A firm that rents teaching robots to schools and student contests needs a small servo-driven humanoid that walks on two legs and carries a camera in its head. Students load their own vision programs on it over wireless or by plugging in a network lead, a USB device or a screen. It must see, hear, speak and notice an obstacle ahead. It walks, turns, squats, kicks a light ball, gets up after a fall and clasps a small object between both hands.

A new class has it every week. It falls on hard indoor floors, is stood up by its arms, and comes back for a quick repair at a bench with hand tools. The firm wants few kinds of spare drives. It already owns the battery packs, so their size and plug are fixed, and at the desk the robot runs from a 12 V bench supply.

The maker is a small sheet-metal shop that assembles by hand. It can pay for no more than five hard tools (moulds or casting dies) for the whole product.

| Target or limit | Value |
|---|---|
| Yearly volume | 400 |
| Build cost | US$1,800 at most |
| Mass with battery | 3.2 kg at most |
| Room in its travel case, standing upright | 550 high × 300 wide × 160 mm deep |
| Battery pack | 11.1 V, 1,000 mAh, 72 × 34 × 20 mm, XT60 plug |
| Walking on one pack | 10 min |
| Standing on one foot | 5 s |
| Load between both hands | 0.1 kg |
| Head turn | 90° to each side, 45° down |
| Pack change | no tools, under 1 min |
| Falls from standing, forward and backward | nothing broken |
| Room temperature | 10 to 35 °C |

# The design

### What one foot has to carry

I budget 2.9 kg with the battery, of which each leg is about 0.58 kg. The hardest standing poses are one-footed, because the hip then holds up the body and the other leg.

| Axis | Torque needed | Working |
|---|---|---|
| Hip roll | 1.05 N m | 9.81 × (1.74 kg × 0.037 m + 0.58 kg × 0.074 m) |
| Ankle roll | 1.1 N m | 2.9 × 9.81 × 0.040 m, when the foot starts to tip outward over its tread |
| Ankle pitch | 1.45 N m | 2.9 × 9.81 × 0.051 m, when it starts to tip forward |
| Knee | 0.75 N m | 2.55 × 9.81 × 0.030 m, shank leaning 28° |
| Hip pitch | 0.64 N m | 0.5 × 9.81 × 0.13 m, leg held out straight |
| Shoulder | 0.2 N m | 9.81 × (0.2 kg × 0.055 m + 0.05 kg × 0.2 m), arm level with 50 g in the hand |
| Elbow, neck | 0.1 N m or less | short levers |

One bus servo covers them all: 2.5 N m at stall on 12 V, so 2.3 N m on 11.1 V, with a 193:1 metal gear train and an encoder on the output. It holds only about 0.5 N m for long. Leg poses above that are therefore limited to 10 s, and the controller sits the robot down when a servo reports 70 °C.

### Eighteen axes and one bracket

| Choice | Alternative | Why it loses |
|---|---|---|
| No hip yaw; it turns by shuffling its soles | A yaw servo in each hip | About US$100 more at US$50 a servo, and a taller torso, since case and horn are 53 mm deep |
| Hip and ankle axes 52 mm apart, joined by two crossed U-brackets | Axes that meet | Saves height, but two 51 mm long cases can't share one centre, so one would stand aside and carry the leg on its horn alone |
| One servo size | Stronger servos in the legs | Another kind of spare, and another set of brackets |
| Limbs of folded aluminium | Moulded limbs | Brackets, plates and hands each need a mould, well past five tools |

This gives five axes a leg, three an arm and two in the neck. With straight legs the robot stands 33.5 + 52 + 64 + 74 + 52 + 134 + 78 = 488 mm high.

### Joints that survive a stalled servo

Fifteen joints are forks, held by the horn on one face and by an idler on a 685 bearing on the other. The same 2 mm U-bracket serves shoulders, hips and ankles, ten per robot. At each hip and ankle, two stand back to back on a steel nut plate, squared by two dowels.

Three M2 screws on the horn hold 3 × 1,100 N × 0.15 × 9.5 mm = 4.7 N m, or 3.3 N m with 30% of that preload lost, against 2.5 N m. Hip pitch and ankle pitch get five on the inner side, which is hard to reach once both legs are on. I estimate 155 MPa at the bracket's bend reliefs at stall, against 193 MPa at yield; this is to be tested.

Shank and upper arm are pairs of flat plates with 64 mm between axes. Cast spacers lift them 6 mm from case to horn level. Metal spacers keep their screws tight on a hot servo.

The sole is 108 × 72 mm, its middle 7 mm outside the ankle. That leaves 22 mm between the soles.

### The pack between the hips

The hip servos leave 74 − 26 = 48 mm between them. The pack lies there, low down, in a closed 38.4 mm wide sleeve that keeps it off all metal. Two folded frames tie the hip and shoulder servos together. Computer and controller stand behind the rear frame on four columns of posts. A 30 mm fan blows on the computer's fins, and its ports look down out of the open back shell.

All 18 servos stalled and the computer draw 18 × 1.4 + 0.9 = 26 A, within the 30 A of an XT60. Pack and bench supply have separate sockets and ideal diodes, so neither can charge the other. A clamp absorbs the servos' braking current.

### Landing on its face or its back

In front, the distance sensor's lenses lie behind the belly's face, and a clear ring stands 1 mm proud of the camera lens. Behind, the shell bears on the four post columns, and buttons and rocker are sunk in it. The battery door's hood covers the pack's leads and passes a blow to a keel under the sleeve.

### Four tools out of five

| Pieces | Material | Process |
|---|---|---|
| Joint, neck and camera brackets (2 mm); frames, thighs, hands, feet, link plates (1.5 mm) | aluminium 5052-H32 | laser-cut, folded where not flat |
| Front shell, back shell, foot block | ABS | injection-moulded, drafted, no side slides |
| Plate spacer, 3,200 a year | aluminium A380 | die-cast |
| Battery tray, battery door | PA12 | sintered powder |
| Shoulder hub | aluminium 6061-T6 | turned |
| Nut plate | steel S235 | laser-cut, tapped, reamed |
| Sole pad; foam pads | rubber; foam | die-cut |
| Lens guard | acrylic | laser-cut |
| Camera board, controller | FR4 | circuit boards |

Moulding the tray and door as well would make six tools. Servos, bearings, computer, camera module, fan, sensor, speaker, microphone, connectors and screws are bought.

### Leads across moving joints

Each leg has one sleeved loom down its outside, and each arm one lead. They are tied to frame, brackets and plates. Spare length hangs in a ring behind the shoulder and in bows at the hip, behind the ankle and behind the neck. Limb sockets are keyed and fused: 7 A a leg, 5 A an arm.

### Building and mending it

Legs and arms are built on the bench. Servos and battery tray go into the frames, then the limbs and neck are hung on. Computer and controller follow, then the front shell. All leads except the battery's are plugged in before the back shell closes with four screws. Open forks let a limb slide off its horn once the screws are out. The fork screws are tightened again after the run-in.

### Check against the brief

| Target | Verdict |
|---|---|
| 400 a year, five tools | Met: four hard tools |
| US$1,800 | Not costed, which must be done before release; served by leaving out the hip yaw, by folded limbs and by printed battery parts |
| 3.2 kg | Open: 2.9 kg leaves 0.3 kg for the missing shoulder bearings and their housings, to be added up once drawn |
| 550 × 300 × 160 mm | Met as modelled: 488 × 270 × about 140 mm; the two shoulder bearings may add 30 mm of width at most, to be checked once they are drawn |
| Given pack; bench supply | Met: a 35.4 × 23 × 75 mm bay and two sockets; the bench supply must give 15 A |
| 10 min walking | To be tested, and doubtful: 1 Ah ÷ 4.9 A gives 12 min, but 9.8 min if a fifth stays in to spare the pack, so the gait must draw less; and hip roll bears 1.05 N m about half the time, which heats it like a steady 1.05 × √0.5 = 0.74 N m, against 0.5. Question to the buyer: may the 10 min include rests, or are stronger leg servos worth another kind of spare? |
| One foot for 5 s | To be tested; at most 1.45 of 2.3 N m, at ankle pitch |
| 0.1 kg in both hands | Lifting takes 0.2 of the 0.5 N m held for long; the squeeze is to be worked out, and the clasp tested |
| Head 90° and 45° | Met: 102° and 55° |
| Pack change | No tools: one thumb screw and one plug; time to be tested |
| Falls; 10 to 35 °C | To be tested |
| Stood up by its arms | Missed: a hard pull on an arm goes into the shoulder pitch servo's own bearings |
| Walking, turning, squatting, kicking, getting up | To be tested |
| Few kinds of drive | Two: 15 with an idler stub, 3 with a flat back |
| Own programs | Met: wireless, network, USB and HDMI on the computer |
| See, hear, speak, notice obstacles | The parts are in; to be tested, also with obstacles below the sensor's height of 285 mm |
| Quick repair | Hand tools are enough; time to be tested |

These weak spots stay open. Leg servos work above their continuous rating, which waits for the buyer's answer. Shuffled turns are slow and wear the soles, whose life is to be tested. Without brakes the robot sags when power goes, so the controller must sit it down at the low-battery warning. With the leg leaning fully inward, the ankle's bracket passes the sole's rim by only about 0.5 mm, so that roll needs an earlier stop. The two shoulder pitch joints and the head pan hang on the horn alone, so a hard pull on an arm goes into the servo's own bearings. At the shoulders that can't stay, because the robot is stood up by its arms: each shoulder hub needs a bearing of its own, carried by the torso frames, which may cost some width. What a blow on the head does to the pan servo has to be worked out. The arm pulls at its fork's axis, 28 mm outside the hub's middle, so a bearing that takes no tilt would still leave the servo's shaft to be levered. Still to be worked out are the hardest pull, a bearing that takes its tilting moment, a housing on the frames that both shells can close round, and the way of the arm's lead past it. The model below still lacks these two bearings, and it can't be released until they are in.

design.py (build123d, millimetres) builds the pieces and their assembly, and ends with product, the parts list, where each made piece names the folder of its shop programs. Its other words: bodies: what moves as one, the first standing still; joins: how the copies of a body hold; joints: a tree, each at 0 in the pose drawn; flexible: thin and springy; cables: drawn only; order: each copy with the way it comes from, and how far; show: about six seconds of the product at work; yearly: how many are made in a year; spec: the ratings, loads, sizes and flows of such a product; drives: what moves each axis; tools: tool points with their payload; balances: it walks, flies, swims or balances. Part 1 of 3:

FILE: design.py
"""An 18-axis servo biped with a camera head: folded aluminium limbs and a moulded torso shell."""

from collections import defaultdict
from functools import cache
from math import cos, radians, sin, tan

from build123d import *


X, Y, Z = Vector(1, 0, 0), Vector(0, 1, 0), Vector(0, 0, 1)
BASE = (Align.CENTER, Align.CENTER, Align.MIN)
TOP = (Align.CENTER, Align.CENTER, Align.MAX)
SIDES = {"left": 1, "right": -1}

# Sheet, mouldings and holes
T = 1.5  # bracket sheet, and its inside bend radius
WALL = 2.2  # shell wall
DRAFT = 1
M2_CLEAR, M25_CLEAR, M3_CLEAR = 2.4, 2.9, 3.4  # ISO 273 medium: cut, folded and moulded pieces
M2_CLOSE, M25_CLOSE, M3_CLOSE = 2.2, 2.7, 3.2  # ISO 273 fine: forks, boards and bought parts
CLINCH_D, STUD_D = 4.2, 3  # drilled, for a self-clinching nut and stud
PILOT_22, PILOT_29 = 1.75, 2.3  # pilots for the tapping screws

# Servo: z is its axis with the horn on top, y runs toward its tail
SERVO_SIDE, SERVO_FACE = 13, 23.5  # from the axis to the long sides and the near end; half the depth
SERVO_TAIL = 38
HORN_D, HORN_T, HORN_FACE = 24, 3.5, 29.5
HORN_CIRCLE, BOSS_D, BOSS_HOLE = 19, 13, 13.3
LUG_X, LUG_NEAR, LUG_MID, LUG_FAR = 9.5, 18, 21, 35  # M2.5 holes in both faces
LUG_DEPTH = 6
CASE_SCREWS, CASE_SCREW_WELL = [(-9.8, -9.8), (9.8, -9.8)], 4.2  # the case's own screws, sunk in the corners beside the horn
NEAR_LUGS = [(-LUG_X, LUG_NEAR), (LUG_X, LUG_NEAR)]
FAR_LUGS = [(-LUG_X, LUG_FAR), (LUG_X, LUG_FAR)]
PLATE_LUGS = [(0, LUG_MID), *FAR_LUGS]
SIDE_LUG_Z, SIDE_LUG_Y = 14, (0, 30)  # body servo: M2.5 holes in the sides and the near end
SOCKET_Y, SOCKET_Z = 8, -13
# The two bus sockets, each looking out along its x: in the long sides of a limb servo, in the tail of a body servo
SOCKETS = {"Limb": {s: Pos(s * SERVO_SIDE, SOCKET_Y, SOCKET_Z) * Rot(0, 90 - 90 * s, 0) for s in (1, -1)},
           "Body": {s: Pos(0, SERVO_TAIL, s * 6) * Rot(0, 0, 90) for s in (1, -1)}}
PLUG_L, PLUG_W, PLUG_OUT = 9.5, 4.5, 3  # three-pin bus plug, 2.5 pitch
BEARING_D, BEARING_BORE, BEARING_W, BEARING_FACE = 11, 5, 5, 28.9  # 685 in the idler
BEARING_SEAT, PLUG_GRIP = BEARING_D - 0.005, 0.06  # both pressed in

# Joint bracket, link plate and spacer
FORK_W, FORK_REACH, FORK_TIP = 28, 26, 4.5  # width; axis to the back of the web; axis to the tips
FORK_T, LIP = 2, 7  # the thicker sheet: 155 MPa at the bend reliefs when a servo stalls, against 193 at yield
DOWEL_D, DOWEL_SLIP, DOWEL_PRESS, DOWEL_R = 2, 2.03, 1.98, 8.8  # two ISO 2338 pins square each cross, in reamed holes
NUT_PLATE, NUT_PLATE_T = (19, 24), 2
LINK = 64  # upper arm and shank
PEGS, PEG_D = [(-10, 30), (10, 30)], 3.4
SPACER_WALL, SPACER_BOSS, CAST_DRAFT, CORE_DRAFT = 2, 7, 2, 5  # die-cast: draft outside and on cores

# Leg
HIP_X = 37
KNEE, THIGH_KINK = (26, 69.5), 56  # the knee behind and along the hip pitch servo; angle between the two servos
THIGH_WEB = (27, 58)
ANKLE_Z = 33.5
SOLE_L, SOLE_W, SOLE_OUT = 108, 72, 7  # the sole's middle lies outside the ankle
PAD_T, RIM_H, SOLE_CORNER = 3, 10, 8
BLOCK_L, BLOCK_W = 66, 43
FOOT_SCREWS = [(x, y) for x in (-22, 22) for y in (-12, 12)]
PLUG_BAY, TONGUE_W, TONGUE_END, FOOT_TIE = (13, 9.5, PLUG_OUT + 0.5), 6, 30, 27  # the block's bay for the servo's plug (width, start, depth), and the tongue behind it

# Arm, measured down from the elbow
SHOULDER_X, SHOULDER_RISE = 97, 84
HUB_D, HUB_T = 28, 4.5
HUB_SEAT, HUB_SEAT_DEPTH, HUB_BORE, HUB_CHAMFER = BOSS_D + 0.15, 2, 8, 0.3
HAND_TOP, CUFF_END, THUMB_ROOT, KNUCKLE = 31, 76, (95, 112), 124
FINGER_L, FINGER_BEND, FINGER_GAP = 23, 50, 3

# The stance
SPLAY, HIP_SERVO_LEAN, SHANK_LEAN = 0.75, 34, 28
ARM_OUT, FOREARM_IN = 19, {"left": 3, "right": -1}

THIGH_DROP = KNEE[1] * cos(radians(HIP_SERVO_LEAN)) + KNEE[0] * sin(radians(HIP_SERVO_LEAN))
HIP_Z = ANKLE_Z + (4 * FORK_REACH + THIGH_DROP + LINK * cos(radians(SHANK_LEAN))) * cos(radians(SPLAY))

# Torso: heights from the hip roll axes
DECK_Z = SHOULDER_RISE + SERVO_SIDE
PITCH_SERVO_X = SHOULDER_X - FORK_REACH - HUB_T - HORN_FACE
FRAME_STEP, FRAME_EDGE = 42.5, 53
TIE_HOLE, TIE_X, TIE_Z = 3.4, 48.6, {"leg": 42, "arm": 80}  # ties hold the limbs' leads against the back frame's edge guards
EDGE_WALL, EDGE_DEPTH, EDGE_Z = 0.9, 2.6, (36, 87)  # edge guard
PELVIS = [(13, -17, 2), (16, -11), (24, -3, 3), (24, 13, 3)]
HIP_HOLES = [(s * HIP_X + x, y) for s in (1, -1) for x, y in NEAR_LUGS + FAR_LUGS]
TOP_BOSS, LOW_BOSS = (53, 104.5), (12, 6)  # front shell to frame: above the computer, and through the battery's bay
FAN, FAN_T, FAN_Z, FAN_PITCH, FAN_WAY = 30, 7, 41, 24, 26  # it blows through the back frame onto the computer's fins
FAN_SCREWS = [(s * FAN_PITCH / 2, FAN_Z + s * FAN_PITCH / 2) for s in (1, -1)]

# Battery: a 3S pack of the usual size lies flat in a closed tray, under a foam pad that lets it swell by a tenth
BATTERY, BAY, BAY_WALL, BAY_FLOOR = (34, 72, 20), (35.4, 23), 1.5, -3
BAY_Z, BAY_FRONT, BAY_END = BAY_FLOOR + BAY[1] / 2, -18, 57
TRAY_SCREWS, FINGER_NOTCH = [(-8, 24.5), (8, 24.5)], (19, 16)
DOOR_W, DOOR_T, DOOR_PLATE, DOOR_TONGUE, DOOR_BOSS = 20, 2, 5, 14, 8  # the plate is thicker than tongue and hood, which it carries
DOOR_SCREW, DOOR_SCREW_L, KEEL_W, KEEL_START = (-4, -8), 10, 22, 20  # the keel under the tray backs the door in a fall
HOOD_X, HOOD_Z, HOOD_Y = (5.5, 45), (-17.5, 17.5), (75, 70.5)  # the door's hood over the pack's cores and plug; it is deepest where the tray stands behind it
CORE_X, CORES = 11.5, [(14.5, 70), (10.5, 65)]  # each core's height where it leaves the pack, and its depth where it runs down

# Computer and controller stand on the back frame, on four columns of posts that also carry the back shell
PC_SIZE, PC_Z, BOARD_T = (100, 72), 58, 1.6  # Pico-ITX
PC_HOLES = [(x, PC_Z + z) for x in (-47, 47) for z in (-33, 33)]
PC_POST, BOARD_POST, SHELL_POST, POST_FLATS, POST_STUD = 10, 18, 8, 5, 6
PC_Y = SERVO_FACE + T + PC_POST
CONTROLLER_Y, CONTROLLER_Z = PC_Y + BOARD_T + BOARD_POST, 55
POST_END = CONTROLLER_Y + BOARD_T + SHELL_POST
PC_HEADERS, PC_HEADER_Z, PC_FAN_HEADER = {"supply": 28, "camera": 6, "link": -8, "sound": -39}, 27, (45, 22)
PC_PORT_X = 32
CONTROLLER_SIDE, CONTROLLER_TOP, CONTROLLER_FOOT = 38, 32, -34  # the edges at which its sockets stand
CONTROLLER_HOLES = [(x, z - CONTROLLER_Z) for x, z in PC_HOLES]
BUTTONS, LAMPS = [(x, 3) for x in (-13, 0, 13)], [(-20, 3), (20, 3)]  # mode, start and reset; servo supply and status
SWITCH_AT, SWITCH_BODY, SWITCH_TABS, TAB_SLOT = (0, -23), 11, 7, (5.6, 1.1)
# The controller's sockets, seen from behind: the edge that each faces, and its place along that edge
PORTS = {"left arm": (-X, 13.5), "left leg": (-X, -2), "right arm": (X, 13.5), "right leg": (X, -2), "computer supply": (Y, -28), "head": (Y, -16), "computer link": (Y, 7),
         "ranger": (Y, 31), "battery": (-Y, -34), "supply": (-Y, 34)}
LIMBS = [f"{side} {limb}" for side in SIDES for limb in TIE_Z]
VH_PITCH, VH_PIN, VH_HOLE, VH_W, VH_AXIS, VH_DEPTH, VH_ENTRY, VH_PLUG = 3.96, 1.14, 1.7, 11.8, 4.2, 13.4, 8.2, 13  # JST VH, three pins, side entry
XT60, XT60_PITCH, XT60_HOLE, XT60_DEPTH, XT60_ENTRY, XT60_GRIP = (15.6, 8.2), 7.2, 2.7, 16.4, 8, 16  # XT60PW

# Shells: rows of height, half width, depth of the front, depth of the back
SHELL_ROWS = [(-24, 52, 32, 79), (-2, 55, 40, 80), (20, 59.5, 46, 81), (42, 64, 50, 81), (64, 65.5, 52, 81), (86, 65.5, 51, 81), (108, 65.5, 46, 80), (130, 64, 38, 78)]
SEAM, BREAST_X, BREAST_RISE, PANEL_DEPTH, BACK_Y = 0.25, 49.5, 3, 0.8, 76
SHOULDER_TOP, COLLAR_TOP, NECK_FLOOR, NECK_R = 113, 119.5, 104.5, 30
LOUVRE_X, LOUVRE_Z, LOUVRE_PITCH = 41.5, 67, 8
RANGER_Z, RANGER_EARS, RANGER_BODY = 18.5, 37, (29.5, 13)  # Sharp GP2Y0A21
RANGER_Y, RANGER_WELL, PLUG_WELL = -39.5, (46, 16), (14, 17)  # it lies in a well, with its lenses behind the belly's face, so that a fall lands on the shell
SPEAKER_X, SPEAKER_Y, SPEAKER_Z, SPEAKER_EARS = -31, -42, 74, 32
VENT, VENT_PITCH, VENT_Z = (16, 2.4), 6, 82
KEY_WELL, KEY_WELL_DEPTH, SWITCH_WINDOW = (50, 18), 5.7, (25, 18)  # buttons and rocker lie sunk in the back, where the floor can't press them
ARM_NOTCH_Y, ARM_NOTCH_Z = 44, (94, 101.5)  # open to the seam, so that the shell slides over the arms' leads

# Head: heights from the tilt axis
NECK_T, NECK_H, NECK_CHAMFER = 2, 31, 10.5  # neck bracket and camera carrier are of the thicker sheet
CARRIER_Y, CARRIER_W, CARRIER_TOP = -SERVO_SIDE - 2 * NECK_T, 58, 76
CHEEK_ROOT, CHEEK_TOP = (16, 31), 46  # the tilt servo stands tail up between the carrier's cheeks
CAMERA, CAMERA_Z, CAMERA_T, CAMERA_NOTCH = (56, 35), 50.5, 1, (14, 11)
CAMERA_HOLES = [(x, y) for y in (13.5, -13.5) for x in (-24, 24)]
LENS_Z, LENS_WINDOW, GUARD_RIM, GUARD_T = 47, 24, 3, 3
CAMERA_GAP, GUARD_GAP = 5, 10
GUARD_POSTS, GUARD_HOLES = [(-19, 28), (19, 28)], [(-25, 28), (25, 28)]
MIC_Z, MIC_SCREWS = 63, [(-7, 70), (7, 70)]
CAMERA_PLUG_Z, MIC_PADS_X = 42, 14
CAMERA_TIE = (9.5, 41)  # hole for the tie on the camera's lead

# Leads of three cores: 0.34, 0.5 and 0.75 mm2, and the last two in their braided sleeves; the camera's USB lead; one 2 mm2 core of the battery
TAP_D, PAIR_D, TRUNK_D, BOW_D, LOOM_D, USB_D, CORE_D = 3, 3.5, 4.3, 4.2, 5.5, 3.5, 3.5
TIE_T, TIE_W = 0.8, 2.5
HIP_TIE, FORK_TIE, PLATE_TIE = 17, 16.5, 19  # from the fork's axis to the tie on a hip bracket, a shoulder bracket and a link plate


def outline(*corners):
    """A face through corners (x, y), or (x, y, radius) where it is rounded."""
    with BuildSketch() as face:
        Polygon(*[corner[:2] for corner in corners], align=None)
        for x, y, radius in (corner for corner in corners if len(corner) > 2):
            fillet(face.vertices().sort_by_distance((x, y, 0))[0], radius)
    return face.sketch


def both_sides(*half):
    """An outline that is symmetric about its y axis."""
    return outline(*half, *[(-x, *rest) for x, *rest in reversed(half) if x])


def holes(d, places):
    with BuildSketch() as sketch:
        with Locations(*places):
            Circle(d / 2)
    return sketch.sketch


def on_horn(*angles):
    return [(HORN_CIRCLE / 2 * cos(radians(a)), HORN_CIRCLE / 2 * sin(radians(a))) for a in angles]


FORK_SCREWS, WEB_SCREWS, HORN_HOLES = on_horn(0, 90, 180), on_horn(45, 135, 225, 315), on_horn(*range(0, 360, 45))
EXTRA_SCREWS = on_horn(45, 135)
DOWELS = [(0, DOWEL_R), (0, -DOWEL_R)]
WEB_DOWELS = DOWELS + [(y, x) for x, y in DOWELS]  # one pair for each of the two brackets in a cross


def bend(centre, start, end, length, t=T):
    """The bend between two walls, which lie toward start and end from its centre line."""
    with BuildPart() as part:
        with BuildSketch(Plane(centre, x_dir=start, z_dir=start.cross(start.cross(end)))):
            with Locations((1.5 * t, 0)):
                Rectangle(t, length)
        revolve(axis=Axis(centre, start.cross(end)), revolution_arc=start.get_angle(end))
    return part.part


def forked(*half):
    """A leg that ends in a fork: it slides over the horn's boss and takes three screws."""
    with BuildSketch() as leg:
        add(both_sides((FORK_W / 2, -FORK_TIP, 3), *half))
        with Locations((0, -BOSS_HOLE / 2)):
            SlotCenterToCenter(BOSS_HOLE, BOSS_HOLE, rotation=90, mode=Mode.SUBTRACT)
        fillet(leg.vertices().filter_by(lambda v: abs(v.X) < BOSS_HOLE / 2 + 0.1 and v.Y < -1), 1)
        add(holes(M2_CLOSE, FORK_SCREWS), mode=Mode.SUBTRACT)
    return leg.sketch


def across(y):
    """The upright plane at y, seen from the front; it extrudes toward the front."""
    return Plane.XZ.offset(-y)


# ---------------------------------------------------------------- limbs


def make_joint_bracket():
    """U-bracket of shoulder, hip and ankle, with a stiffening lip along each edge of its web."""
    t = FORK_T
    flat_x, flat_z, root, relief, slot = FORK_W / 2 - 2 * t, HORN_FACE - t, FORK_REACH - 2 * t, 1.2, 3
    with BuildPart() as bracket:
        with BuildSketch(across(FORK_REACH)):
            Rectangle(2 * flat_x, 2 * flat_z)
            with GridLocations(2 * flat_x, 2 * flat_z, 2, 2):
                Circle(relief, mode=Mode.SUBTRACT)
            Circle(BOSS_HOLE / 2, mode=Mode.SUBTRACT)
            add(holes(M2_CLEAR, WEB_SCREWS), mode=Mode.SUBTRACT)
            add(holes(DOWEL_SLIP, WEB_DOWELS), mode=Mode.SUBTRACT)
        extrude(amount=t)
        with BuildSketch(Plane.XY.offset(HORN_FACE), Plane.XY.offset(-HORN_FACE - t)):
            add(forked((FORK_W / 2, root, 1)))
            add(holes(M2_CLOSE, EXTRA_SCREWS), mode=Mode.SUBTRACT)
        extrude(amount=t)
        with BuildSketch(Plane.YZ.offset(FORK_W / 2 - t), Plane.YZ.offset(-FORK_W / 2)):
            with Locations(((root + FORK_REACH - LIP) / 2, 0)):
                RectangleRounded(LIP - 2 * t, 2 * HORN_FACE - 1, 1)
        extrude(amount=t)
        for s in (1, -1):
            add(bend((0, root, s * flat_z), Y, Z * s, 2 * (flat_x - relief), t))
            add(bend((s * flat_x, root, 0), Y, X * s, 2 * (flat_z - relief), t))
        # A slot for a cable tie runs up each leg and round its bend.
        with BuildSketch(Plane.XY.offset(flat_z), Plane.XY.offset(-flat_z - 2 * t)):
            with Locations((0, root)):
                SlotOverall(16, slot, rotation=90)
        extrude(amount=2 * t, mode=Mode.SUBTRACT)
        with BuildSketch(across(FORK_REACH)):
            add(holes(slot, [(0, flat_z), (0, -flat_z)]))
        extrude(amount=t, mode=Mode.SUBTRACT)
    return bracket.part


def make_nut_plate():
    """Lies inside a cross: it takes the four screws, and carries the two dowels that square the brackets to each other."""
    with BuildPart() as plate:
        with BuildSketch():
            RectangleRounded(*NUT_PLATE, 2)
            add(holes(2, WEB_SCREWS), mode=Mode.SUBTRACT)  # M2
            add(holes(DOWEL_PRESS, DOWELS), mode=Mode.SUBTRACT)
        extrude(amount=NUT_PLATE_T)
    return plate.part


def make_link_plate():
    """Side plate of upper arm and shank: forked on one servo's horn, screwed to the next one's case."""
    with BuildPart() as plate:
        with BuildSketch():
            add(forked((FORK_W / 2, LINK - 25, 3), (0, LINK - 15, 5)))
            add(holes(M25_CLEAR, [(x, LINK - y) for x, y in PLATE_LUGS]), mode=Mode.SUBTRACT)
            add(holes(PEG_D + 0.4, [(x, LINK - y) for x, y in PEGS]), mode=Mode.SUBTRACT)
        extrude(amount=T)
    return plate.part


SPACER_T = HORN_FACE - SERVO_FACE


def spacer_form():
    with BuildPart() as form:
        extrude(both_sides((0, 15.5, 4), (SERVO_SIDE, 25.5, 3), (SERVO_SIDE, SERVO_TAIL + 0.5, 3)), SPACER_T, taper=CAST_DRAFT)
        with Locations(*[(x, y, SPACER_T) for x, y in PEGS]):
            Cone(PEG_D / 2, PEG_D / 2 - T * tan(radians(CORE_DRAFT)), T, align=BASE)
        chamfer(form.edges().group_by(Axis.Z)[-1], 0.3)
    return form.part


def spacer_hollow():
    with BuildPart() as hollow:  # a pocket between the three bosses, and their cored holes
        side, near, far = SERVO_SIDE - SPACER_WALL - 1, LUG_MID + SPACER_BOSS / 2, LUG_FAR - SPACER_BOSS / 2
        bay, tail = LUG_X - SPACER_BOSS / 2, SERVO_TAIL - SPACER_WALL
        for half, start, end in ((side, near + 1.5, far), (bay, near, tail)):
            extrude(both_sides((half, start, 2), (half, end, 2)), SPACER_T - SPACER_WALL, dir=Z, taper=CORE_DRAFT)
        chamfer(hollow.edges().group_by(Axis.Z)[-1], 0.5)
        with Locations(*PLATE_LUGS):
            Cone(M25_CLOSE / 2 + SPACER_T * tan(radians(CORE_DRAFT - 1)), M25_CLOSE / 2, SPACER_T, align=BASE)
    return hollow.part


def make_plate_spacer():
    """Lifts a link plate to the level of the horn; its pegs locate the plate. Being of metal, it keeps the screws' 700 N on a hot servo, and the three hold 3.2 N m."""
    with BuildPart() as spacer:
        add(spacer_form())
        add(spacer_hollow(), mode=Mode.SUBTRACT)
    return spacer.part


def on_knee_servo(x, y):
    """A place on the knee servo's face (x backward), in the thigh bracket's coordinates."""
    kink = radians(THIGH_KINK)
    return KNEE[0] - y * sin(kink) + x * cos(kink), KNEE[1] - y * cos(kink) - x * sin(kink)


THIGH_LUGS = [*NEAR_LUGS, (LUG_X, LUG_FAR)]  # three screws in each face of each servo
THIGH_SCREWS = THIGH_LUGS + [on_knee_servo(x, y) for x, y in THIGH_LUGS]


def make_thigh_bracket():
    """Wraps the hip pitch and knee servos from the front."""
    (top, bottom), side, near = THIGH_WEB, SERVO_SIDE, LUG_NEAR - 4
    with BuildPart() as thigh:
        with BuildSketch(Plane.YZ.offset(-SERVO_SIDE - 2 * T)):
            with Locations(((top + bottom) / 2, 0)):
                Rectangle(bottom - top, 2 * (SERVO_FACE - T))
        extrude(amount=T)
        for s in (1, -1):
            add(bend((-SERVO_SIDE, (top + bottom) / 2, s * (SERVO_FACE - T)), -X, Z * s, bottom - top))
        with BuildSketch(Plane.XY.offset(SERVO_FACE), Plane.XY.offset(-SERVO_FACE - T)):  # cheeks
            add(outline((-side, top), (-10, top, 1), (-10, top - 3, 0.5), (-side, top - 5, 1), (-side, near, 3), (side, near, 3), (side, 45, 3),
                        (*on_knee_servo(side, near), 3), (*on_knee_servo(-side, near), 3), (-8, bottom + 4, 2), (-10, bottom, 1), (-side, bottom)))
            add(holes(M25_CLEAR, THIGH_SCREWS), mode=Mode.SUBTRACT)
        extrude(amount=T)
    return thigh.part


def make_left_hand():
    """A blade with a cuff round the elbow servo, a thumb in front and three fingers bent inward."""
    flat, root, (thumb_top, thumb_end) = SERVO_FACE - T, SERVO_SIDE, THUMB_ROOT
    tip = Vector(cos(radians(FINGER_BEND)), 0, -sin(radians(FINGER_BEND)))
    knuckle = Vector(root, 0, -KNUCKLE)
    with BuildPart() as hand:
        with BuildSketch(Plane.YZ.offset(root + T)):
            with Locations((0, -(HAND_TOP + KNUCKLE) / 2)):
                Rectangle(2 * flat, KNUCKLE - HAND_TOP)
        extrude(amount=T)
        for s in (1, -1):
            add(bend((root, s * flat, -(HAND_TOP + CUFF_END) / 2), X, Y * s, CUFF_END - HAND_TOP))
        with BuildSketch(across(-SERVO_FACE), across(SERVO_FACE + T)):
            add(outline((root, -HAND_TOP), (-13, -HAND_TOP, 1.5), (-14.5, -37, 2), (root - 1, -CUFF_END), (root, -CUFF_END)))
            add(holes(M25_CLEAR, [(x, -y) for x, y in FAR_LUGS]), mode=Mode.SUBTRACT)
        extrude(amount=T)
        add(bend((root, -flat, -(thumb_top + thumb_end) / 2), X, -Y, thumb_end - thumb_top))
        with BuildSketch(across(-SERVO_FACE)):
            add(outline((root, -thumb_top), (-3, -113, 3), (-3, -128, 2), (root - 4, -thumb_end - 1), (root, -thumb_end)))
        extrude(amount=T)
        add(bend(knuckle, X, tip, 2 * flat))
        with BuildSketch(Plane(knuckle + tip * T, x_dir=Y, z_dir=tip)):
            add(both_sides((flat, 0), (flat, -FINGER_L, 2)))
            with Locations((-flat / 3, -FINGER_L), (flat / 3, -FINGER_L)):
                SlotOverall(2 * (FINGER_L - 4), FINGER_GAP, rotation=90, mode=Mode.SUBTRACT)
        extrude(amount=T)
    return hand.part


def make_right_hand():
    with BuildPart() as hand:
        add(make_left_hand())
        mirror(about=Plane.YZ, mode=Mode.REPLACE)
    return hand.part


def make_shoulder_hub():
    """Carries the shoulder bracket clear of the shell; it centres on the horn's boss and in the bracket's web."""
    with BuildPart() as hub:
        with BuildSketch(Plane.XZ):
            seat, spigot, rim, bore, c = HUB_SEAT / 2, BOSS_D / 2, HUB_D / 2, HUB_BORE / 2, HUB_CHAMFER
            add(outline((seat + c, 0), (rim - c, 0), (rim, c), (rim, HUB_T - c), (rim - c, HUB_T), (spigot, HUB_T), (spigot, HUB_T + FORK_T - c),
                        (spigot - c, HUB_T + FORK_T), (bore, HUB_T + FORK_T), (bore, HUB_SEAT_DEPTH), (seat, HUB_SEAT_DEPTH), (seat, c)))
        revolve(axis=Axis.Z)
        extrude(holes(M2_CLEAR, WEB_SCREWS), HUB_T, mode=Mode.SUBTRACT)
    return hub.part


# ---------------------------------------------------------------- foot: z from the floor, x outward from the sole's middle

BLOCK_Z = PAD_T + 2 * T
BLOCK_H, BLOCK_WALL = ANKLE_Z - SERVO_SIDE - BLOCK_Z, 1.8
TONGUE_Z = BLOCK_H - PLUG_BAY[2] - BLOCK_WALL
FOOT_LUGS = [(y - SOLE_OUT, ANKLE_Z - LUG_X) for y in (LUG_NEAR, LUG_FAR)]


def sole_plan(inset):
    x, y = SOLE_W / 2 - inset, SOLE_L / 2 - inset
    return both_sides((x - SOLE_CORNER, -y), (x, SOLE_CORNER - y), (x, y - SOLE_CORNER), (x - SOLE_CORNER, y))


def make_foot_tray():
    """The sole plate, with a rim folded up along each edge."""
    x, y, root = SOLE_W / 2 - 2 * T, SOLE_L / 2 - 2 * T, PAD_T + 2 * T
    with BuildPart() as tray:
        with BuildSketch(Plane.XY.offset(PAD_T)):
            add(sole_plan(2 * T))
            add(holes(M3_CLEAR, FOOT_SCREWS), mode=Mode.SUBTRACT)
        extrude(amount=T)
        for way, reach, half in ((X, x, y - SOLE_CORNER), (-X, x, y - SOLE_CORNER), (Y, y, x - SOLE_CORNER), (-Y, y, x - SOLE_CORNER)):
            add(bend(way * reach + Z * root, -Z, way, 2 * half))
            with BuildSketch(Plane(way * (reach + T), x_dir=Z.cross(way), z_dir=way)):
                add(both_sides((half, root), (half, PAD_T + RIM_H, 3)))
            extrude(amount=T)
    return tray.part


def make_sole_pad():
    """Rubber tread; the screw heads lie in its holes."""
    with BuildPart() as pad:
        with BuildSketch() as plan:
            add(sole_plan(2 * T))
            fillet(plan.vertices(), 3)
            add(holes(7, FOOT_SCREWS), mode=Mode.SUBTRACT)
        extrude(amount=PAD_T)
    return pad.part


def make_foot_bracket():
    """Holds the ankle roll servo by both faces; its walls dip under the horn and on the side where the leg swings down."""
    half, flat, root, low, high = BLOCK_L / 2, SERVO_FACE - T, BLOCK_Z + T, 23.5, 28
    notch, sill = TONGUE_W / 2 + 2, BLOCK_Z + TONGUE_Z - 1  # for the block's tongue and the lead, in both walls so that it fits either foot
    with BuildPart() as bracket:
        with BuildSketch(Plane.XY.offset(PAD_T + T)):
            Rectangle(BLOCK_L, 2 * flat)
            add(holes(M3_CLEAR, FOOT_SCREWS), mode=Mode.SUBTRACT)
        extrude(amount=T)
        for s in (1, -1):
            add(bend((0, s * flat, root), -Z, Y * s, BLOCK_L))
        with BuildSketch(across(-SERVO_FACE), across(SERVO_FACE + T)):
            add(outline((-half, root), (half, root), (half, high, 2), (notch, high, 2), (notch, sill, 1.5), (-notch, sill, 1.5), (-notch, low, 2), (-14, low), (-half, low - 5, 2)))
            add(holes(M25_CLEAR, FOOT_LUGS), mode=Mode.SUBTRACT)
        extrude(amount=T)
    return bracket.part


def plug_bay(wall):
    """Room for the plug under the servo, open to the heel; with a wall, its outside."""
    wide, start, deep = PLUG_BAY
    with BuildPart() as bay:
        with BuildSketch(Plane.XY.offset(BLOCK_H - deep - wall)):
            with Locations((0, start - wall)):
                RectangleRounded(wide + 2 * wall, BLOCK_W / 2, 1 + wall, align=(Align.CENTER, Align.MIN))
        extrude(amount=deep + wall + 1, taper=-2 * DRAFT)
    return bay.part


def tongue_plan():
    """The lead is tied down on it; its head keeps the tie on."""
    root, neck, half = BLOCK_W / 2 - 1, TONGUE_END - 1.5, TONGUE_W / 2
    return Pos(0, 0, TONGUE_Z) * both_sides((half, root), (half, neck), (half + 1, neck), (half + 1, TONGUE_END))


def block_form():
    with BuildPart() as form:
        with BuildSketch():
            RectangleRounded(BLOCK_L - 1, BLOCK_W, 4)
        extrude(amount=BLOCK_H, taper=DRAFT)
        fillet(form.edges().group_by(Axis.Z)[-1], 1.5)
        add(plug_bay(0), mode=Mode.SUBTRACT)
        extrude(tongue_plan(), BLOCK_WALL, taper=3 * DRAFT)
    return form.part


def block_hollow():
    depth = BLOCK_H - BLOCK_WALL
    with BuildPart() as hollow:  # bosses and ribs
        with BuildSketch():
            RectangleRounded(BLOCK_L - 1 - 2 * BLOCK_WALL, BLOCK_W - 2 * BLOCK_WALL, 4 - BLOCK_WALL)
        extrude(amount=depth, taper=DRAFT)
        add(plug_bay(BLOCK_WALL), mode=Mode.SUBTRACT)
        for x in (FOOT_SCREWS[0][0], 0, FOOT_SCREWS[-1][0]):
            with BuildSketch():
                with Locations((x, 0)):
                    Rectangle(1, BLOCK_W)
            extrude(amount=depth, taper=-DRAFT / 2, mode=Mode.SUBTRACT)
        with Locations(*FOOT_SCREWS):
            Cone(3, 3.2, depth, align=BASE, mode=Mode.SUBTRACT)
            Cone(PILOT_29 / 2 + 0.05, PILOT_29 / 2 - 0.06, depth - 0.5, align=BASE)
    return hollow.part


def make_foot_block():
    """The ankle roll servo lies on it, plugged in on its underside where the fork never comes; screws from below draw tray and bracket against it."""
    with BuildPart() as block:
        add(block_form())
        add(block_hollow(), mode=Mode.SUBTRACT)
    return block.part


# ---------------------------------------------------------------- torso frame: z from the hip roll axes

SHOULDER_HOLES = [(s * PITCH_SERVO_X + x, SHOULDER_RISE - y) for s in (1, -1) for x in (-SIDE_LUG_Z, SIDE_LUG_Z) for y in SIDE_LUG_Y]
DECK_HOLES = [(s * PITCH_SERVO_X + x, 0) for s in (1, -1) for x in (-SIDE_LUG_Z, SIDE_LUG_Z)]
PAN_HOLES = [(x, -y) for x, y in NEAR_LUGS + FAR_LUGS]


def pair(x, z):
    return [(x, z), (-x, z)]


def make_front_frame():
    """Ties the hip servos together, and steps back to carry the shoulder servos."""
    half, low, high = 51, FRAME_STEP - T, FRAME_STEP + 2 * T
    front, back = -SERVO_FACE + T, -SERVO_SIDE - 2 * T
    with BuildPart() as frame:
        with BuildSketch(across(-SERVO_FACE)):
            add(both_sides(*PELVIS, (half, PELVIS[-1][1], 3), (half, low)))
            add(holes(M25_CLEAR, HIP_HOLES), mode=Mode.SUBTRACT)
            add(holes(M3_CLEAR, pair(*LOW_BOSS) + TRAY_SCREWS), mode=Mode.SUBTRACT)
        extrude(amount=T)
        add(bend((0, front, low), -Y, Z, 2 * half))
        with BuildSketch(Plane.XY.offset(FRAME_STEP)):
            with Locations((0, (front + back) / 2)):
                Rectangle(2 * half, back - front)
        extrude(amount=T)
        add(bend((0, back, high), -Z, Y, 2 * half))
        with BuildSketch(across(-SERVO_SIDE)):
            ear = TOP_BOSS[1] + 4
            add(both_sides((half, high), (half, high + 2), (57, high + 5, 2), (57, ear, 3), (48, ear, 3), (44, DECK_Z - 1, 2), (15, DECK_Z - 1, 2), (15, high + 4, 2)))
            add(holes(M25_CLEAR, SHOULDER_HOLES), mode=Mode.SUBTRACT)
            add(holes(M3_CLEAR, pair(*TOP_BOSS)), mode=Mode.SUBTRACT)
        extrude(amount=T)
    return frame.part


KEEL_Z = DOOR_SCREW[1] + DOOR_BOSS / 2


def tray_section(play=0):
    """The battery tray seen from behind, with its keel."""
    with BuildSketch() as section:
        with Locations((0, BAY_Z)):
            RectangleRounded(BAY[0] + 2 * (BAY_WALL + play), BAY[1] + 2 * (BAY_WALL + play), 2 + BAY_WALL + play)
        with Locations((0, KEEL_Z)):
            RectangleRounded(KEEL_W + 2 * play, 2 * (DOOR_BOSS + play), 3 + play)
    return section.sketch


def make_back_frame():
    """The back wall carries fan, computer and controller; the deck, folded forward, carries the neck and ties the shoulders."""
    half, root, flat = FRAME_EDGE, DECK_Z - T, SERVO_FACE - T
    with BuildPart() as frame:
        with BuildSketch(across(SERVO_FACE + T)):
            add(both_sides(*PELVIS, (half, PELVIS[-1][1], 3), (half, root)))
            add(holes(M25_CLEAR, HIP_HOLES), mode=Mode.SUBTRACT)
            add(holes(STUD_D, PC_HOLES), mode=Mode.SUBTRACT)
            add(holes(FAN_WAY, [(0, FAN_Z)]), mode=Mode.SUBTRACT)
            add(holes(CLINCH_D, FAN_SCREWS), mode=Mode.SUBTRACT)
            add(holes(TIE_HOLE, [(s * TIE_X, z) for s in (1, -1) for z in TIE_Z.values()]), mode=Mode.SUBTRACT)
            add(tray_section(0.4), mode=Mode.SUBTRACT)
        extrude(amount=T)
        add(bend((0, flat, root), Y, Z, 2 * half))
        with BuildSketch(Plane.XY.offset(DECK_Z)):
            add(both_sides((half, flat), (half, flat - 5), (56, flat - 8, 2), (56, -12, 2), (24, -12, 2), (24, -23, 3), (14, -23, 2), (14, -SERVO_TAIL - 1.5, 3)))
            Circle(HORN_D / 2 + 0.5, mode=Mode.SUBTRACT)
            add(holes(M25_CLEAR, DECK_HOLES + PAN_HOLES), mode=Mode.SUBTRACT)
        extrude(amount=T)
    return frame.part


BAY_ROOF = BAY_FLOOR + BAY[1]
DOOR_DROP = 2  # its tongue leaves the roof's slot when it is slid down so far


def make_battery_tray():
    """A smooth sleeve that keeps the pack off all metal. Screwed to the front frame, it reaches through the back frame's window."""
    with BuildPart() as tray:
        with BuildSketch(across(BAY_END)):
            add(tray_section())
        extrude(amount=BAY_END - KEEL_START)
        with BuildSketch(across(BAY_END - DOOR_BOSS)):  # the keel is hollow ahead of the door's screw
            with Locations((0, KEEL_Z)):
                RectangleRounded(KEEL_W - 2 * DOOR_T, 2 * (DOOR_BOSS - DOOR_T), 1)
        extrude(amount=BAY_END - DOOR_BOSS - KEEL_START, mode=Mode.SUBTRACT)
        with BuildSketch(across(BAY_END)):
            with Locations((0, BAY_Z)):
                RectangleRounded(BAY[0] + 2 * BAY_WALL, BAY[1] + 2 * BAY_WALL, 2 + BAY_WALL)
        extrude(amount=BAY_END + SERVO_FACE)
        with BuildSketch(across(10 - SERVO_FACE)):  # bosses for the two screws from the front frame
            with Locations(*[(x, z - 2) for x, z in TRAY_SCREWS]):
                SlotCenterToCenter(4, 6, rotation=90)
            add(holes(PILOT_29, TRAY_SCREWS), mode=Mode.SUBTRACT)
        extrude(amount=10)
        with BuildSketch(Plane.XY.offset(BAY_ROOF)):  # the roof runs on over the door's plate, with a slot for its tongue
            add(both_sides((DOOR_W / 2 + 1, BAY_END), (DOOR_W / 2 + 1, BAY_END + DOOR_T + 3, 2)))
            with Locations((0, BAY_END)):
                Rectangle(DOOR_TONGUE + 0.6, DOOR_T + 0.4, align=(Align.CENTER, Align.MIN), mode=Mode.SUBTRACT)
        extrude(amount=BAY_WALL)
        with BuildSketch(across(BAY_END)):
            with Locations((0, BAY_Z)):
                RectangleRounded(*BAY, 2)
        extrude(amount=BAY_END - BAY_FRONT, mode=Mode.SUBTRACT)
        with BuildSketch(across(BAY_FRONT)):  # the heads of the front shell's screws lie 3 deep in the end wall
            add(holes(6.5, pair(*LOW_BOSS)))
        extrude(amount=BAY_FRONT + SERVO_FACE, mode=Mode.SUBTRACT)
        with BuildSketch(across(BAY_END)):
            add(holes(4, [DOOR_SCREW]))  # M3 insert
        extrude(amount=6, mode=Mode.SUBTRACT)
        with BuildSketch(Plane.YZ):  # finger and thumb take the pack by its flanks
            with Locations((BAY_END, BAY_Z)):
                SlotOverall(2 * FINGER_NOTCH[0], FINGER_NOTCH[1])
        extrude(amount=BAY[0], both=True, mode=Mode.SUBTRACT)
    return tray.part


def hood(inset):
    """The door's hood; with an inset, its room, which is open to the front and up into the back shell. The wall over the keel is twice as thick."""
    (inner, outer), (low, high), (deep, shallow) = HOOD_X, HOOD_Z, HOOD_Y
    roof = Plane((inner, deep, 0), z_dir=(deep - shallow, outer - inner, 0)).offset(-inset)
    with BuildPart() as form:
        with BuildSketch(across(BAY_END - inset)):
            add(outline((inner + 2 * inset, high + inset), (inner + 2 * inset, low + inset, 7 - inset), (outer - inset, low + inset, 16 - inset), (outer - inset, high + inset)))
        extrude(amount=BACK_Y - BAY_END + inset, dir=Y)
        split(bisect_by=roof, keep=Keep.BOTTOM)
        fillet(form.faces().sort_by(Axis.Y)[-1].edges().sort_by(Axis.Z)[:-1], 3 - inset)
    return form.part


def make_battery_door():
    """Hooks into the tray's roof, and is held by one thumb screw. Its hood shuts in the pack's cores and plug, and passes a fall on to the tray's keel."""
    side, foot, top, tongue = DOOR_W / 2, DOOR_SCREW[1] - 6, BAY_ROOF - 0.3, DOOR_TONGUE / 2
    with BuildPart() as door:
        with BuildSketch(across(BAY_END)):
            add(outline((-side - 1, foot, 5), (side - 1, foot), (side - 1, top, 1), (-side - 1, top, 1)))
            add(holes(M3_CLEAR, [DOOR_SCREW]), mode=Mode.SUBTRACT)
        extrude(amount=DOOR_PLATE, dir=Y)
        with BuildSketch(across(BAY_END)):
            add(both_sides((tongue, top), (tongue, BAY_ROOF + BAY_WALL, 0.8)))
        extrude(amount=DOOR_T, dir=Y)
        add(hood(0))
        add(hood(DOOR_T), mode=Mode.SUBTRACT)
    return door.part


FOAM_T = 4  # squeezed to 3


def make_door_pad():
    """Foam that presses the battery home."""
    with BuildPart() as pad:
        with BuildSketch():
            RectangleRounded(DOOR_W - 2, BATTERY[2] - 6, 3)
        extrude(amount=FOAM_T)
    return pad.part


def make_roof_pad():
    """Foam that holds the battery down; its round end meets the pack first."""
    with BuildPart() as pad:
        with BuildSketch():
            RectangleRounded(24, 36, 10)
        extrude(amount=FOAM_T)
    return pad.part


def port_place(name, inset=0):
    """Where one of the controller's sockets meets the board's edge, or so far inside it."""
    edge, along = PORTS[name]
    return (edge.X * (CONTROLLER_SIDE - inset), along) if edge.X else (along, CONTROLLER_TOP - inset if edge.Y > 0 else CONTROLLER_FOOT + inset)


def make_controller_board():
    """Its sides and top are cut back between the posts, so that the leads have room to bend."""
    with BuildPart() as board:
        with BuildSketch():
            (ear_x, ear_y), side, top, foot = CONTROLLER_HOLES[-1], CONTROLLER_SIDE, CONTROLLER_TOP, CONTROLLER_FOOT
            add(both_sides((22, foot + 2, 1), (24, foot, 1), (ear_x + 4, foot, 4), (ear_x + 4, -12, 2), (side, -12, 2), (side, top - 8, 2), (ear_x + 4, ear_y - 5, 2),
                           (ear_x + 4, ear_y + 4, 4), (side + 3, ear_y + 4, 2), (side, top, 1)))
            add(holes(M3_CLOSE, CONTROLLER_HOLES), mode=Mode.SUBTRACT)
            with Locations(SWITCH_AT), GridLocations(SWITCH_TABS, 1, 2, 1):
                SlotOverall(*TAB_SLOT, rotation=90, mode=Mode.SUBTRACT)
            with Locations(*[port_place(limb, VH_DEPTH) for limb in LIMBS]), GridLocations(1, VH_PITCH, 1, 3):
                Circle(VH_HOLE / 2, mode=Mode.SUBTRACT)
            with Locations(port_place("battery", XT60_DEPTH), port_place("supply", XT60_DEPTH)), GridLocations(XT60_PITCH, 1, 2, 1):
                Circle(XT60_HOLE / 2, mode=Mode.SUBTRACT)
        extrude(amount=BOARD_T)
    return board.part


# ---------------------------------------------------------------- shells: side is -1 in front and 1 behind

FRONT, BACK = -1, 1
SHELL_LEAN = tan(radians(2))
# Side views (depth, height) of the shoulders and of the collar, and the lower edge seen from the front
SHOULDER_LINE = {FRONT: [(28, SHOULDER_TOP - 0.8, 3), (70, 93), (70, -30)], BACK: [(14, SHOULDER_TOP - 0.6, 60), (BACK_Y, 101, 7), (BACK_Y, -30)]}
COLLAR_LINE = {FRONT: [(27, COLLAR_TOP - 0.8, 25), (49, 106, 20), (64, 80), (64, -30)], BACK: [(47, COLLAR_TOP - 1.3, 6), (53, 100), (53, -30)]}
HEM = {FRONT: [(0, -9, 70), (26, -3, 50), (49, 14, 50), (72, 50)], BACK: [(50.3, 16, 10), (72, 50)]}


@cache
def hull(side, inset, rise=0):
    """The crowned body of a shell, lofted through the rows; rise makes it deeper."""
    fullness = 4.5 if side == FRONT else 5
    with BuildPart() as body:
        for z, half, front, back in SHELL_ROWS:
            wide, deep, points = half - inset, (front if side == FRONT else back) + rise - inset + 2, []
            for turn in map(radians, range(0, 181, 9)):
                reach = (abs(cos(turn)) ** fullness + abs(sin(turn)) ** fullness) ** (-1 / fullness)
                depth = deep * reach * sin(turn)
                points.append(((wide - SHELL_LEAN * depth) * reach * cos(turn), side * (depth - 2)))
            with BuildSketch(Plane.XY.offset(z)):
                with BuildLine():
                    pace = abs(points[1][1] - points[0][1])
                    headings = [Vector(-SHELL_LEAN, s) * pace for s in (side, -side)]
                    add(Edge.make_spline([Vector(p) for p in points], headings, parameters=list(range(len(points))), scale=False))
                    Line(points[-1], points[0])
                make_face()
        loft()
    return body.part


def side_view(side, top, line, inset):
    with BuildPart() as prism:
        with BuildSketch(Plane.YZ):
            add(outline(*[(side * u, *rest) for u, *rest in [(-6, -30), (-6, top), *line]]))
            if inset:
                offset(amount=-inset, kind=Kind.INTERSECTION)
        extrude(amount=80, both=True)
    return prism.part


def shell_body(side, inset):
    """Cheeks and shoulders, the raised breastplate that rises into the collar, and the valley for the neck."""
    with BuildPart() as breast:
        add(hull(side, inset, -side * BREAST_RISE))
        add(side_view(side, COLLAR_TOP, COLLAR_LINE[side], inset), mode=Mode.INTERSECT)
        with BuildSketch(Plane.XY.offset(-40)):
            add(both_sides((BREAST_X - inset, -side * 6), (BREAST_X - inset - 80 * tan(radians(DRAFT)), side * 74)))
        extrude(amount=180, mode=Mode.INTERSECT)
    with BuildPart() as body:
        add(hull(side, inset))
        add(side_view(side, SHOULDER_TOP, SHOULDER_LINE[side], inset), mode=Mode.INTERSECT)
        add(breast.part)
        with BuildSketch(across(-side * 6)):
            add(both_sides((28, NECK_FLOOR, 10), (54, NECK_FLOOR + 30)))
            if inset:
                offset(amount=inset, kind=Kind.INTERSECTION)
        extrude(amount=80, dir=(0, side, -0.025), mode=Mode.SUBTRACT)
    return body.part


def trimmed(side):
    """A shell's outside, from the seam and down to the hem."""
    with BuildPart() as form:
        add(shell_body(side, 0))
        with BuildSketch(across(side * SEAM)):
            add(both_sides(*HEM[side], (72, 140)))
        extrude(amount=80, dir=(0, side, 0.03), mode=Mode.INTERSECT)
    return form.part


def shell_room(side):
    """A shell's inside, with the openings for neck and shoulders."""
    with BuildPart() as room:
        add(shell_body(side, WALL))
        with Locations((0, 0, DECK_Z)):
            Cylinder(NECK_R, 30, align=BASE)
        with Locations((0, -side * 0.5, SHOULDER_RISE)):
            Cylinder(HORN_D / 2 + 1.5, 140, rotation=(0, 90, 0))
    return room.part


def post(x, z, start, end, d, taper=DRAFT):
    """A drafted boss or core pin along y, d across at its start."""
    with BuildPart() as part:
        with Locations(Plane((x, start, z), z_dir=(0, end - start, 0))):
            Cone(d / 2, d / 2 + abs(end - start) * tan(radians(taper)), abs(end - start), align=BASE)
    return part.part


def ranger_well(wall):
    """The sunk seat of the ranger and its plug; with a wall, its outside."""
    with BuildPart() as well:
        for (wide, high), z in ((RANGER_WELL, RANGER_Z), (PLUG_WELL, RANGER_Z + PLUG_WELL[1] / 2)):
            with BuildSketch(across(RANGER_Y + wall)):
                with Locations((0, z)):
                    RectangleRounded(wide + 2 * wall, high + 2 * wall, wide / 10 + wall)
            extrude(amount=20, taper=-3 * DRAFT)
    return well.part


@cache
def front_shell_form():
    with BuildPart() as panels:
        with BuildSketch(across(-20)):
            add(both_sides((0, 94.5), (24, 103), (24, 108)))  # the V at the throat
            add(both_sides((0, 57, 8), (17, 63, 1.5), (18, 36, 60), (9, -3, 2)))  # the M-shaped panel between the belly ribs
            add(both_sides((0, 54, 8), (14, 59, 1), (15, 36, 60), (6.8, 0, 1)), mode=Mode.SUBTRACT)
            for s in (1, -1):  # outside each rib, and on under the breast
                add(outline((s * 21, 62, 1), (s * 24, 61, 1), (s * 24, 45, 1), (s * 53, 60), (s * 53, 56.5), (s * 24, 41.5, 1), (s * 24, 35, 40), (s * 16, 0, 1), (s * 13, -1, 1), (s * 21, 35, 40)))
        extrude(amount=50)
        add(hull(FRONT, PANEL_DEPTH, BREAST_RISE), mode=Mode.SUBTRACT)
    with BuildPart() as form:
        add(trimmed(FRONT))
        add(panels.part, mode=Mode.SUBTRACT)
        add(ranger_well(0), mode=Mode.SUBTRACT)
    return form.part


@cache
def front_shell_hollow():
    with BuildPart() as hollow:
        add(shell_room(FRONT))
        add(ranger_well(WALL), mode=Mode.SUBTRACT)
        # Bosses for the frame, the speaker and the ranger
        for places, start, depth in ((pair(*TOP_BOSS), -SERVO_SIDE - T, 16), (pair(*LOW_BOSS), -SERVO_FACE - T, 18)):
            for x, z in places:
                add(post(x, z, start, -60, 5.8, DRAFT * 0.6), mode=Mode.SUBTRACT)
                add(post(x, z, start, start - depth, PILOT_29 + 0.1, -DRAFT / 2))
        for z in (SPEAKER_Z - SPEAKER_EARS / 2, SPEAKER_Z + SPEAKER_EARS / 2):
            add(post(SPEAKER_X, z, SPEAKER_Y, -60, 4.6), mode=Mode.SUBTRACT)
            add(post(SPEAKER_X, z, SPEAKER_Y, SPEAKER_Y - 8.7, PILOT_22 + 0.07, -DRAFT / 2))
        for x, z in pair(RANGER_EARS / 2, RANGER_Z):
            add(post(x, z, RANGER_Y + 8.5, RANGER_Y + 1, 5.8, DRAFT * 0.6), mode=Mode.SUBTRACT)
            add(post(x, z, RANGER_Y + 9.5, RANGER_Y - 1, PILOT_29 + 0.08, -DRAFT / 2))
        with BuildSketch(across(-38)):
            for s in (1, -1):
                with Locations(*[(s * LOUVRE_X, LOUVRE_Z + k * LOUVRE_PITCH) for k in range(3)]):
                    SlotOverall(10, 2.6, rotation=s * 30)
            add(holes(3, [(0, 78)]))
        extrude(amount=25)
        with BuildSketch(across(RANGER_Y + WALL + 1)):  # window in the well's floor
            with Locations((0, RANGER_Z)):
                Rectangle(RANGER_BODY[0] + 0.7, RANGER_BODY[1] + 0.7)
            with Locations((0, RANGER_Z + 9)):
                Rectangle(11.5, 13)
        extrude(amount=WALL + 2)
    return hollow.part


def make_front_shell():
    with BuildPart() as shell:
        add(front_shell_form())
        add(front_shell_hollow(), mode=Mode.SUBTRACT)
    return shell.part


def key_well(wall):
    """The sunk field round the buttons and lamps; with a wall, its outside."""
    floor = BACK_Y - KEY_WELL_DEPTH - wall
    with BuildPart() as well:
        with BuildSketch(across(floor)):
            with Locations((0, CONTROLLER_Z + BUTTONS[0][1])):
                RectangleRounded(KEY_WELL[0] + 2 * wall, KEY_WELL[1] + 2 * wall, 5 + wall)
        extrude(amount=BACK_Y + 1 - floor, dir=Y, taper=-10)
    return well.part


@cache
def back_shell_form():
    with BuildPart() as form:
        add(trimmed(BACK))
        for x, z in PC_HOLES:  # wells for the screw heads
            add(post(x, z, POST_END + WALL, BACK_Y + 1, 6.6), mode=Mode.SUBTRACT)
        add(key_well(0), mode=Mode.SUBTRACT)
    return form.part


@cache
def back_shell_hollow():
    """A bare cover: nothing is wired to it. It is open below, where the ports and the two supply sockets look down."""
    low, high = ARM_NOTCH_Z
    with BuildPart() as hollow:
        add(shell_room(BACK))
        add(key_well(WALL), mode=Mode.SUBTRACT)
        with BuildSketch(Plane.XY.offset(DECK_Z)):  # way for the head's leads
            add(both_sides((13, 20), (11, 44, 6)))
        extrude(amount=30)
        with BuildSketch(Plane.YZ):  # ways for the arms' leads
            add(outline((-2, low - 6), (ARM_NOTCH_Y, low, 3), (ARM_NOTCH_Y, high, 3), (-2, high + 1)))
        extrude(amount=70, both=True)
        for x, z in PC_HOLES:
            add(post(x, z, POST_END, BACK_Y + 1, 10), mode=Mode.SUBTRACT)
            add(post(x, z, POST_END - 1, POST_END + WALL + 1, M3_CLEAR + 0.1, -DRAFT / 2))
        with BuildSketch(across(BACK_Y + 1)):
            with Locations((SWITCH_AT[0], CONTROLLER_Z + SWITCH_AT[1])):
                RectangleRounded(*SWITCH_WINDOW, 3)  # the rocker's tip lies 3.7 deep
            add(holes(10, [(x, CONTROLLER_Z + z) for x, z in BUTTONS]))  # a fingertip reaches 2 mm in; the buttons lie 1 deep
            add(holes(2, [(x, CONTROLLER_Z + z) for x, z in LAMPS]))
            with Locations((0, VENT_Z)), GridLocations(VENT_PITCH, 1, 11, 1):
                SlotOverall(*VENT, rotation=90)
        extrude(amount=KEY_WELL_DEPTH + WALL + 2)
    return hollow.part


def make_back_shell():
    with BuildPart() as shell:
        add(back_shell_form())
        add(back_shell_hollow(), mode=Mode.SUBTRACT)
    return shell.part

# ---------------------------------------------------------------- neck and head


def make_neck_bracket():
    """A U with bevelled corners: on the pan horn below, forked round the tilt servo above."""
    t, outer = NECK_T, HORN_FACE + NECK_T
    setback = 2 * t * tan(radians(22.5))
    flat, root = outer - NECK_CHAMFER - setback, NECK_CHAMFER + setback
    with BuildPart() as neck:
        with BuildSketch():
            Rectangle(2 * flat, FORK_W)
            Circle(BOSS_HOLE / 2, mode=Mode.SUBTRACT)
            add(holes(M2_CLEAR, HORN_HOLES), mode=Mode.SUBTRACT)
        extrude(amount=t)
        for s in (1, -1):
            slant, low, high = Vector(s, 0, -1).normalized(), Vector(s * flat, 0, 2 * t), Vector(s * (HORN_FACE - t), 0, root)
            add(bend(low, -Z, slant, FORK_W, t))
            with BuildSketch(Plane((low + high) / 2 + slant * t, x_dir=Y, z_dir=slant)):
                Rectangle(FORK_W, (high - low).length)
            extrude(amount=t)
            add(bend(high, slant, X * s, FORK_W, t))
            with BuildSketch(Plane((s * HORN_FACE, 0, NECK_H), x_dir=Y * -s, z_dir=X * s)):
                add(forked((FORK_W / 2, NECK_H - root)))
            extrude(amount=t)
    return neck.part


CARRIER_LUGS = [(0, LUG_MID), (LUG_X, LUG_FAR)]
CAMERA_POSTS = [(x, CAMERA_Z + z) for x, z in CAMERA_HOLES]


def make_camera_carrier():
    """An upright for the camera board, with a slotted top tab, and two cheeks folded back round the tilt servo."""
    t, (low, high) = NECK_T, CHEEK_ROOT
    flat, front, tab, crown = SERVO_FACE - t, -SERVO_SIDE, 10, CARRIER_TOP - t
    with BuildPart() as carrier:
        for s in (1, -1):
            add(bend((s * flat, front, (low + high) / 2), -Y, X * s, high - low, t))
        with BuildSketch(Plane.YZ.offset(SERVO_FACE), Plane.YZ.offset(-SERVO_FACE - t)):  # cheeks, all but their front edges
            add(outline((front, high), (front, low), (front + 1, low), (front + 1, 9, 1.5), (-front, 9, 2), (1 - front, CHEEK_TOP, 2), (4, CHEEK_TOP, 2), (-6, high, 2)))
            add(holes(M25_CLEAR, CARRIER_LUGS), mode=Mode.SUBTRACT)
            add(holes(TIE_HOLE, [CAMERA_TIE]), mode=Mode.SUBTRACT)
        extrude(amount=t)
        with BuildSketch(across(CARRIER_Y + t)):
            add(both_sides((flat, low), (flat, high), (flat - 1.5, high, 0.9), (flat - 1.5, high + t, 0.9), (CARRIER_W / 2, high + t, 2), (CARRIER_W / 2, crown - 5.5, 2),
                           (25, crown - 1.5, 2), (tab, crown - 1.5, 0.8), (tab, crown)))
            add(holes(M2_CLEAR, CAMERA_POSTS + GUARD_POSTS + MIC_SCREWS), mode=Mode.SUBTRACT)
            with Locations((0, CAMERA_PLUG_Z)):  # way for the camera's plug
                RectangleRounded(22, 14, 3, mode=Mode.SUBTRACT)
        extrude(amount=t)
        add(bend((0, front, crown), -Y, Z, 2 * tab, t))
        with BuildSketch(Plane.XY.offset(CARRIER_TOP)):
            add(both_sides((tab, front), (tab, 2, 2)))
            with Locations((0, -3)):
                SlotOverall(14, 4.5, mode=Mode.SUBTRACT)
        extrude(amount=t)
    return carrier.part


def make_camera_board():
    with BuildPart() as board:
        with BuildSketch():
            RectangleRounded(*CAMERA, 2)
            with Locations((0, CAMERA[1] / 2)):
                SlotOverall(2 * CAMERA_NOTCH[1], CAMERA_NOTCH[0], rotation=90, mode=Mode.SUBTRACT)
            add(holes(M2_CLOSE, CAMERA_HOLES), mode=Mode.SUBTRACT)
        extrude(amount=CAMERA_T)
    return board.part


def make_lens_guard():
    """A clear ring round the lens, on a bar below the camera board."""
    with BuildPart() as guard:
        with BuildSketch() as face:
            add(both_sides((CARRIER_W / 2, 23, 2), (CARRIER_W / 2, 35, 2)))
            add(holes(LENS_WINDOW + 2 * GUARD_RIM, [(0, LENS_Z)]))
            fillet(face.vertices().filter_by(lambda v: abs(v.X) < LENS_WINDOW / 2 and v.Y < 36), 1)
            add(holes(LENS_WINDOW, [(0, LENS_Z)]), mode=Mode.SUBTRACT)
            add(holes(M2_CLEAR, GUARD_POSTS + GUARD_HOLES), mode=Mode.SUBTRACT)
        extrude(amount=GUARD_T)
    return guard.part


# ---------------------------------------------------------------- bought units and standard parts

PITCH = {2: 0.4, 2.5: 0.45, 3: 0.5}


def thread(d, start, way, length, male=False):
    return {"male": male, "d": d, "pitch": PITCH[d], "from": list(Vector(start)), "to": list(Vector(start) + way * length)}


FACE_THREADS = [thread(2.5, (x, y, s * SERVO_FACE), Z * -s, LUG_DEPTH) for s in (1, -1) for x, y in NEAR_LUGS + PLATE_LUGS]
LIMB_CASE_THREADS = [*FACE_THREADS, thread(3, (0, 0, 0.1 - BEARING_FACE), Z, 8)]
BODY_CASE_THREADS = [*FACE_THREADS, *[thread(2.5, (s * SERVO_SIDE, y, z), X * -s, LUG_DEPTH) for s in (1, -1) for y in SIDE_LUG_Y for z in (-SIDE_LUG_Z, SIDE_LUG_Z)],
                     *[thread(2.5, (0, -SERVO_SIDE, z), Y, LUG_DEPTH) for z in (-SIDE_LUG_Z, SIDE_LUG_Z)]]
IDLER_THREADS = [thread(2, (x, y, HORN_FACE), -Z, HORN_T) for x, y in HORN_HOLES]
OUTPUT_THREADS = [*IDLER_THREADS, thread(3, (0, 0, BEARING_FACE), -Z, 8)]


def tapped(threads):
    return [Solid.make_cylinder(t["d"] / 2, (run := Vector(t["to"]) - Vector(t["from"])).length, Plane(t["from"], z_dir=run)) for t in threads]


def servo_case(threads, sockets, stub):
    """Three moulded sections; motor, 193:1 spur train, encoder and driver board are inside."""
    with BuildPart() as case:
        with BuildSketch() as plan:
            add(both_sides((SERVO_SIDE, -SERVO_SIDE, 3), (SERVO_SIDE, SERVO_TAIL, 3)))
        extrude(amount=SERVO_FACE, both=True)
        chamfer(case.edges().filter_by(Plane.XY), 0.5)
        with BuildSketch(Plane.XY.offset(10), Plane.XY.offset(-17.5)):  # seams
            add(plan.sketch)
            add(both_sides((SERVO_SIDE - 0.3, 0.3 - SERVO_SIDE, 2.7), (SERVO_SIDE - 0.3, SERVO_TAIL - 0.3, 2.7)), mode=Mode.SUBTRACT)
        extrude(amount=0.4, mode=Mode.SUBTRACT)
        with Locations(Rot(0, 0, 0), Rot(0, 180, 0)), Locations(*[(x, y, SERVO_FACE - 1.5) for x, y in CASE_SCREWS]):
            Cylinder(CASE_SCREW_WELL / 2, 2, align=BASE, mode=Mode.SUBTRACT)
            Cone(1.8, 1.4, 1.3, align=BASE)
            with Locations((0, 0, 0.6)):
                Box(2, 0.5, 1, align=BASE, mode=Mode.SUBTRACT)
                Box(0.5, 2, 1, align=BASE, mode=Mode.SUBTRACT)
        with Locations((0, 0, SERVO_FACE)):
            Cylinder(3.03, 8, align=TOP, mode=Mode.SUBTRACT)
        if stub:
            with Locations((0, 0, -SERVO_FACE)):
                Cylinder(3.3, BEARING_FACE - BEARING_W - SERVO_FACE, align=TOP)
                Cylinder(BEARING_BORE / 2, BEARING_FACE - SERVO_FACE - 0.1, align=TOP)
        with Locations(*sockets.values()):
            Box(2 * PLUG_OUT, PLUG_L, PLUG_W, mode=Mode.SUBTRACT)
        add(tapped(threads), mode=Mode.SUBTRACT)
    return case.part


def make_limb_servo_case():
    return servo_case(LIMB_CASE_THREADS, SOCKETS["Limb"], stub=True)


def make_body_servo_case():
    return servo_case(BODY_CASE_THREADS, SOCKETS["Body"], stub=False)


def horn_section(*inner):
    disc = HORN_FACE - HORN_T
    return outline(*inner, (4.2, BEARING_FACE), (4.2, HORN_FACE + T), (BOSS_D / 2 - 0.3, HORN_FACE + T), (BOSS_D / 2, HORN_FACE + T - 0.3), (BOSS_D / 2, HORN_FACE),
                   (HORN_D / 2 - 0.3, HORN_FACE), (HORN_D / 2, HORN_FACE - 0.3), (HORN_D / 2, disc), (7, disc), (7, BEARING_FACE - BEARING_W))


def make_servo_output():
    """Output shaft with its horn."""
    with BuildPart() as output:
        with BuildSketch(Plane.XZ):
            add(horn_section((3, BEARING_FACE - BEARING_W), (3, SERVO_FACE - 7.9), (0, SERVO_FACE - 7.9), (0, BEARING_FACE)))
        revolve(axis=Axis.Z)
        add(tapped(OUTPUT_THREADS), mode=Mode.SUBTRACT)
    return output.part


def make_idler():
    with BuildPart() as idler:
        with BuildSketch(Plane.XZ):
            add(horn_section((BEARING_SEAT / 2 + 0.3, BEARING_FACE - BEARING_W), (BEARING_SEAT / 2, BEARING_FACE - BEARING_W + 0.3), (BEARING_SEAT / 2, BEARING_FACE)))
        revolve(axis=Axis.Z)
        add(tapped(IDLER_THREADS), mode=Mode.SUBTRACT)
    return idler.part


def sleeve(outside, bore, length):
    with BuildPart() as part:
        Cylinder(outside / 2, length, align=BASE)
        Cylinder(bore / 2, length, align=BASE, mode=Mode.SUBTRACT)
    return part.part
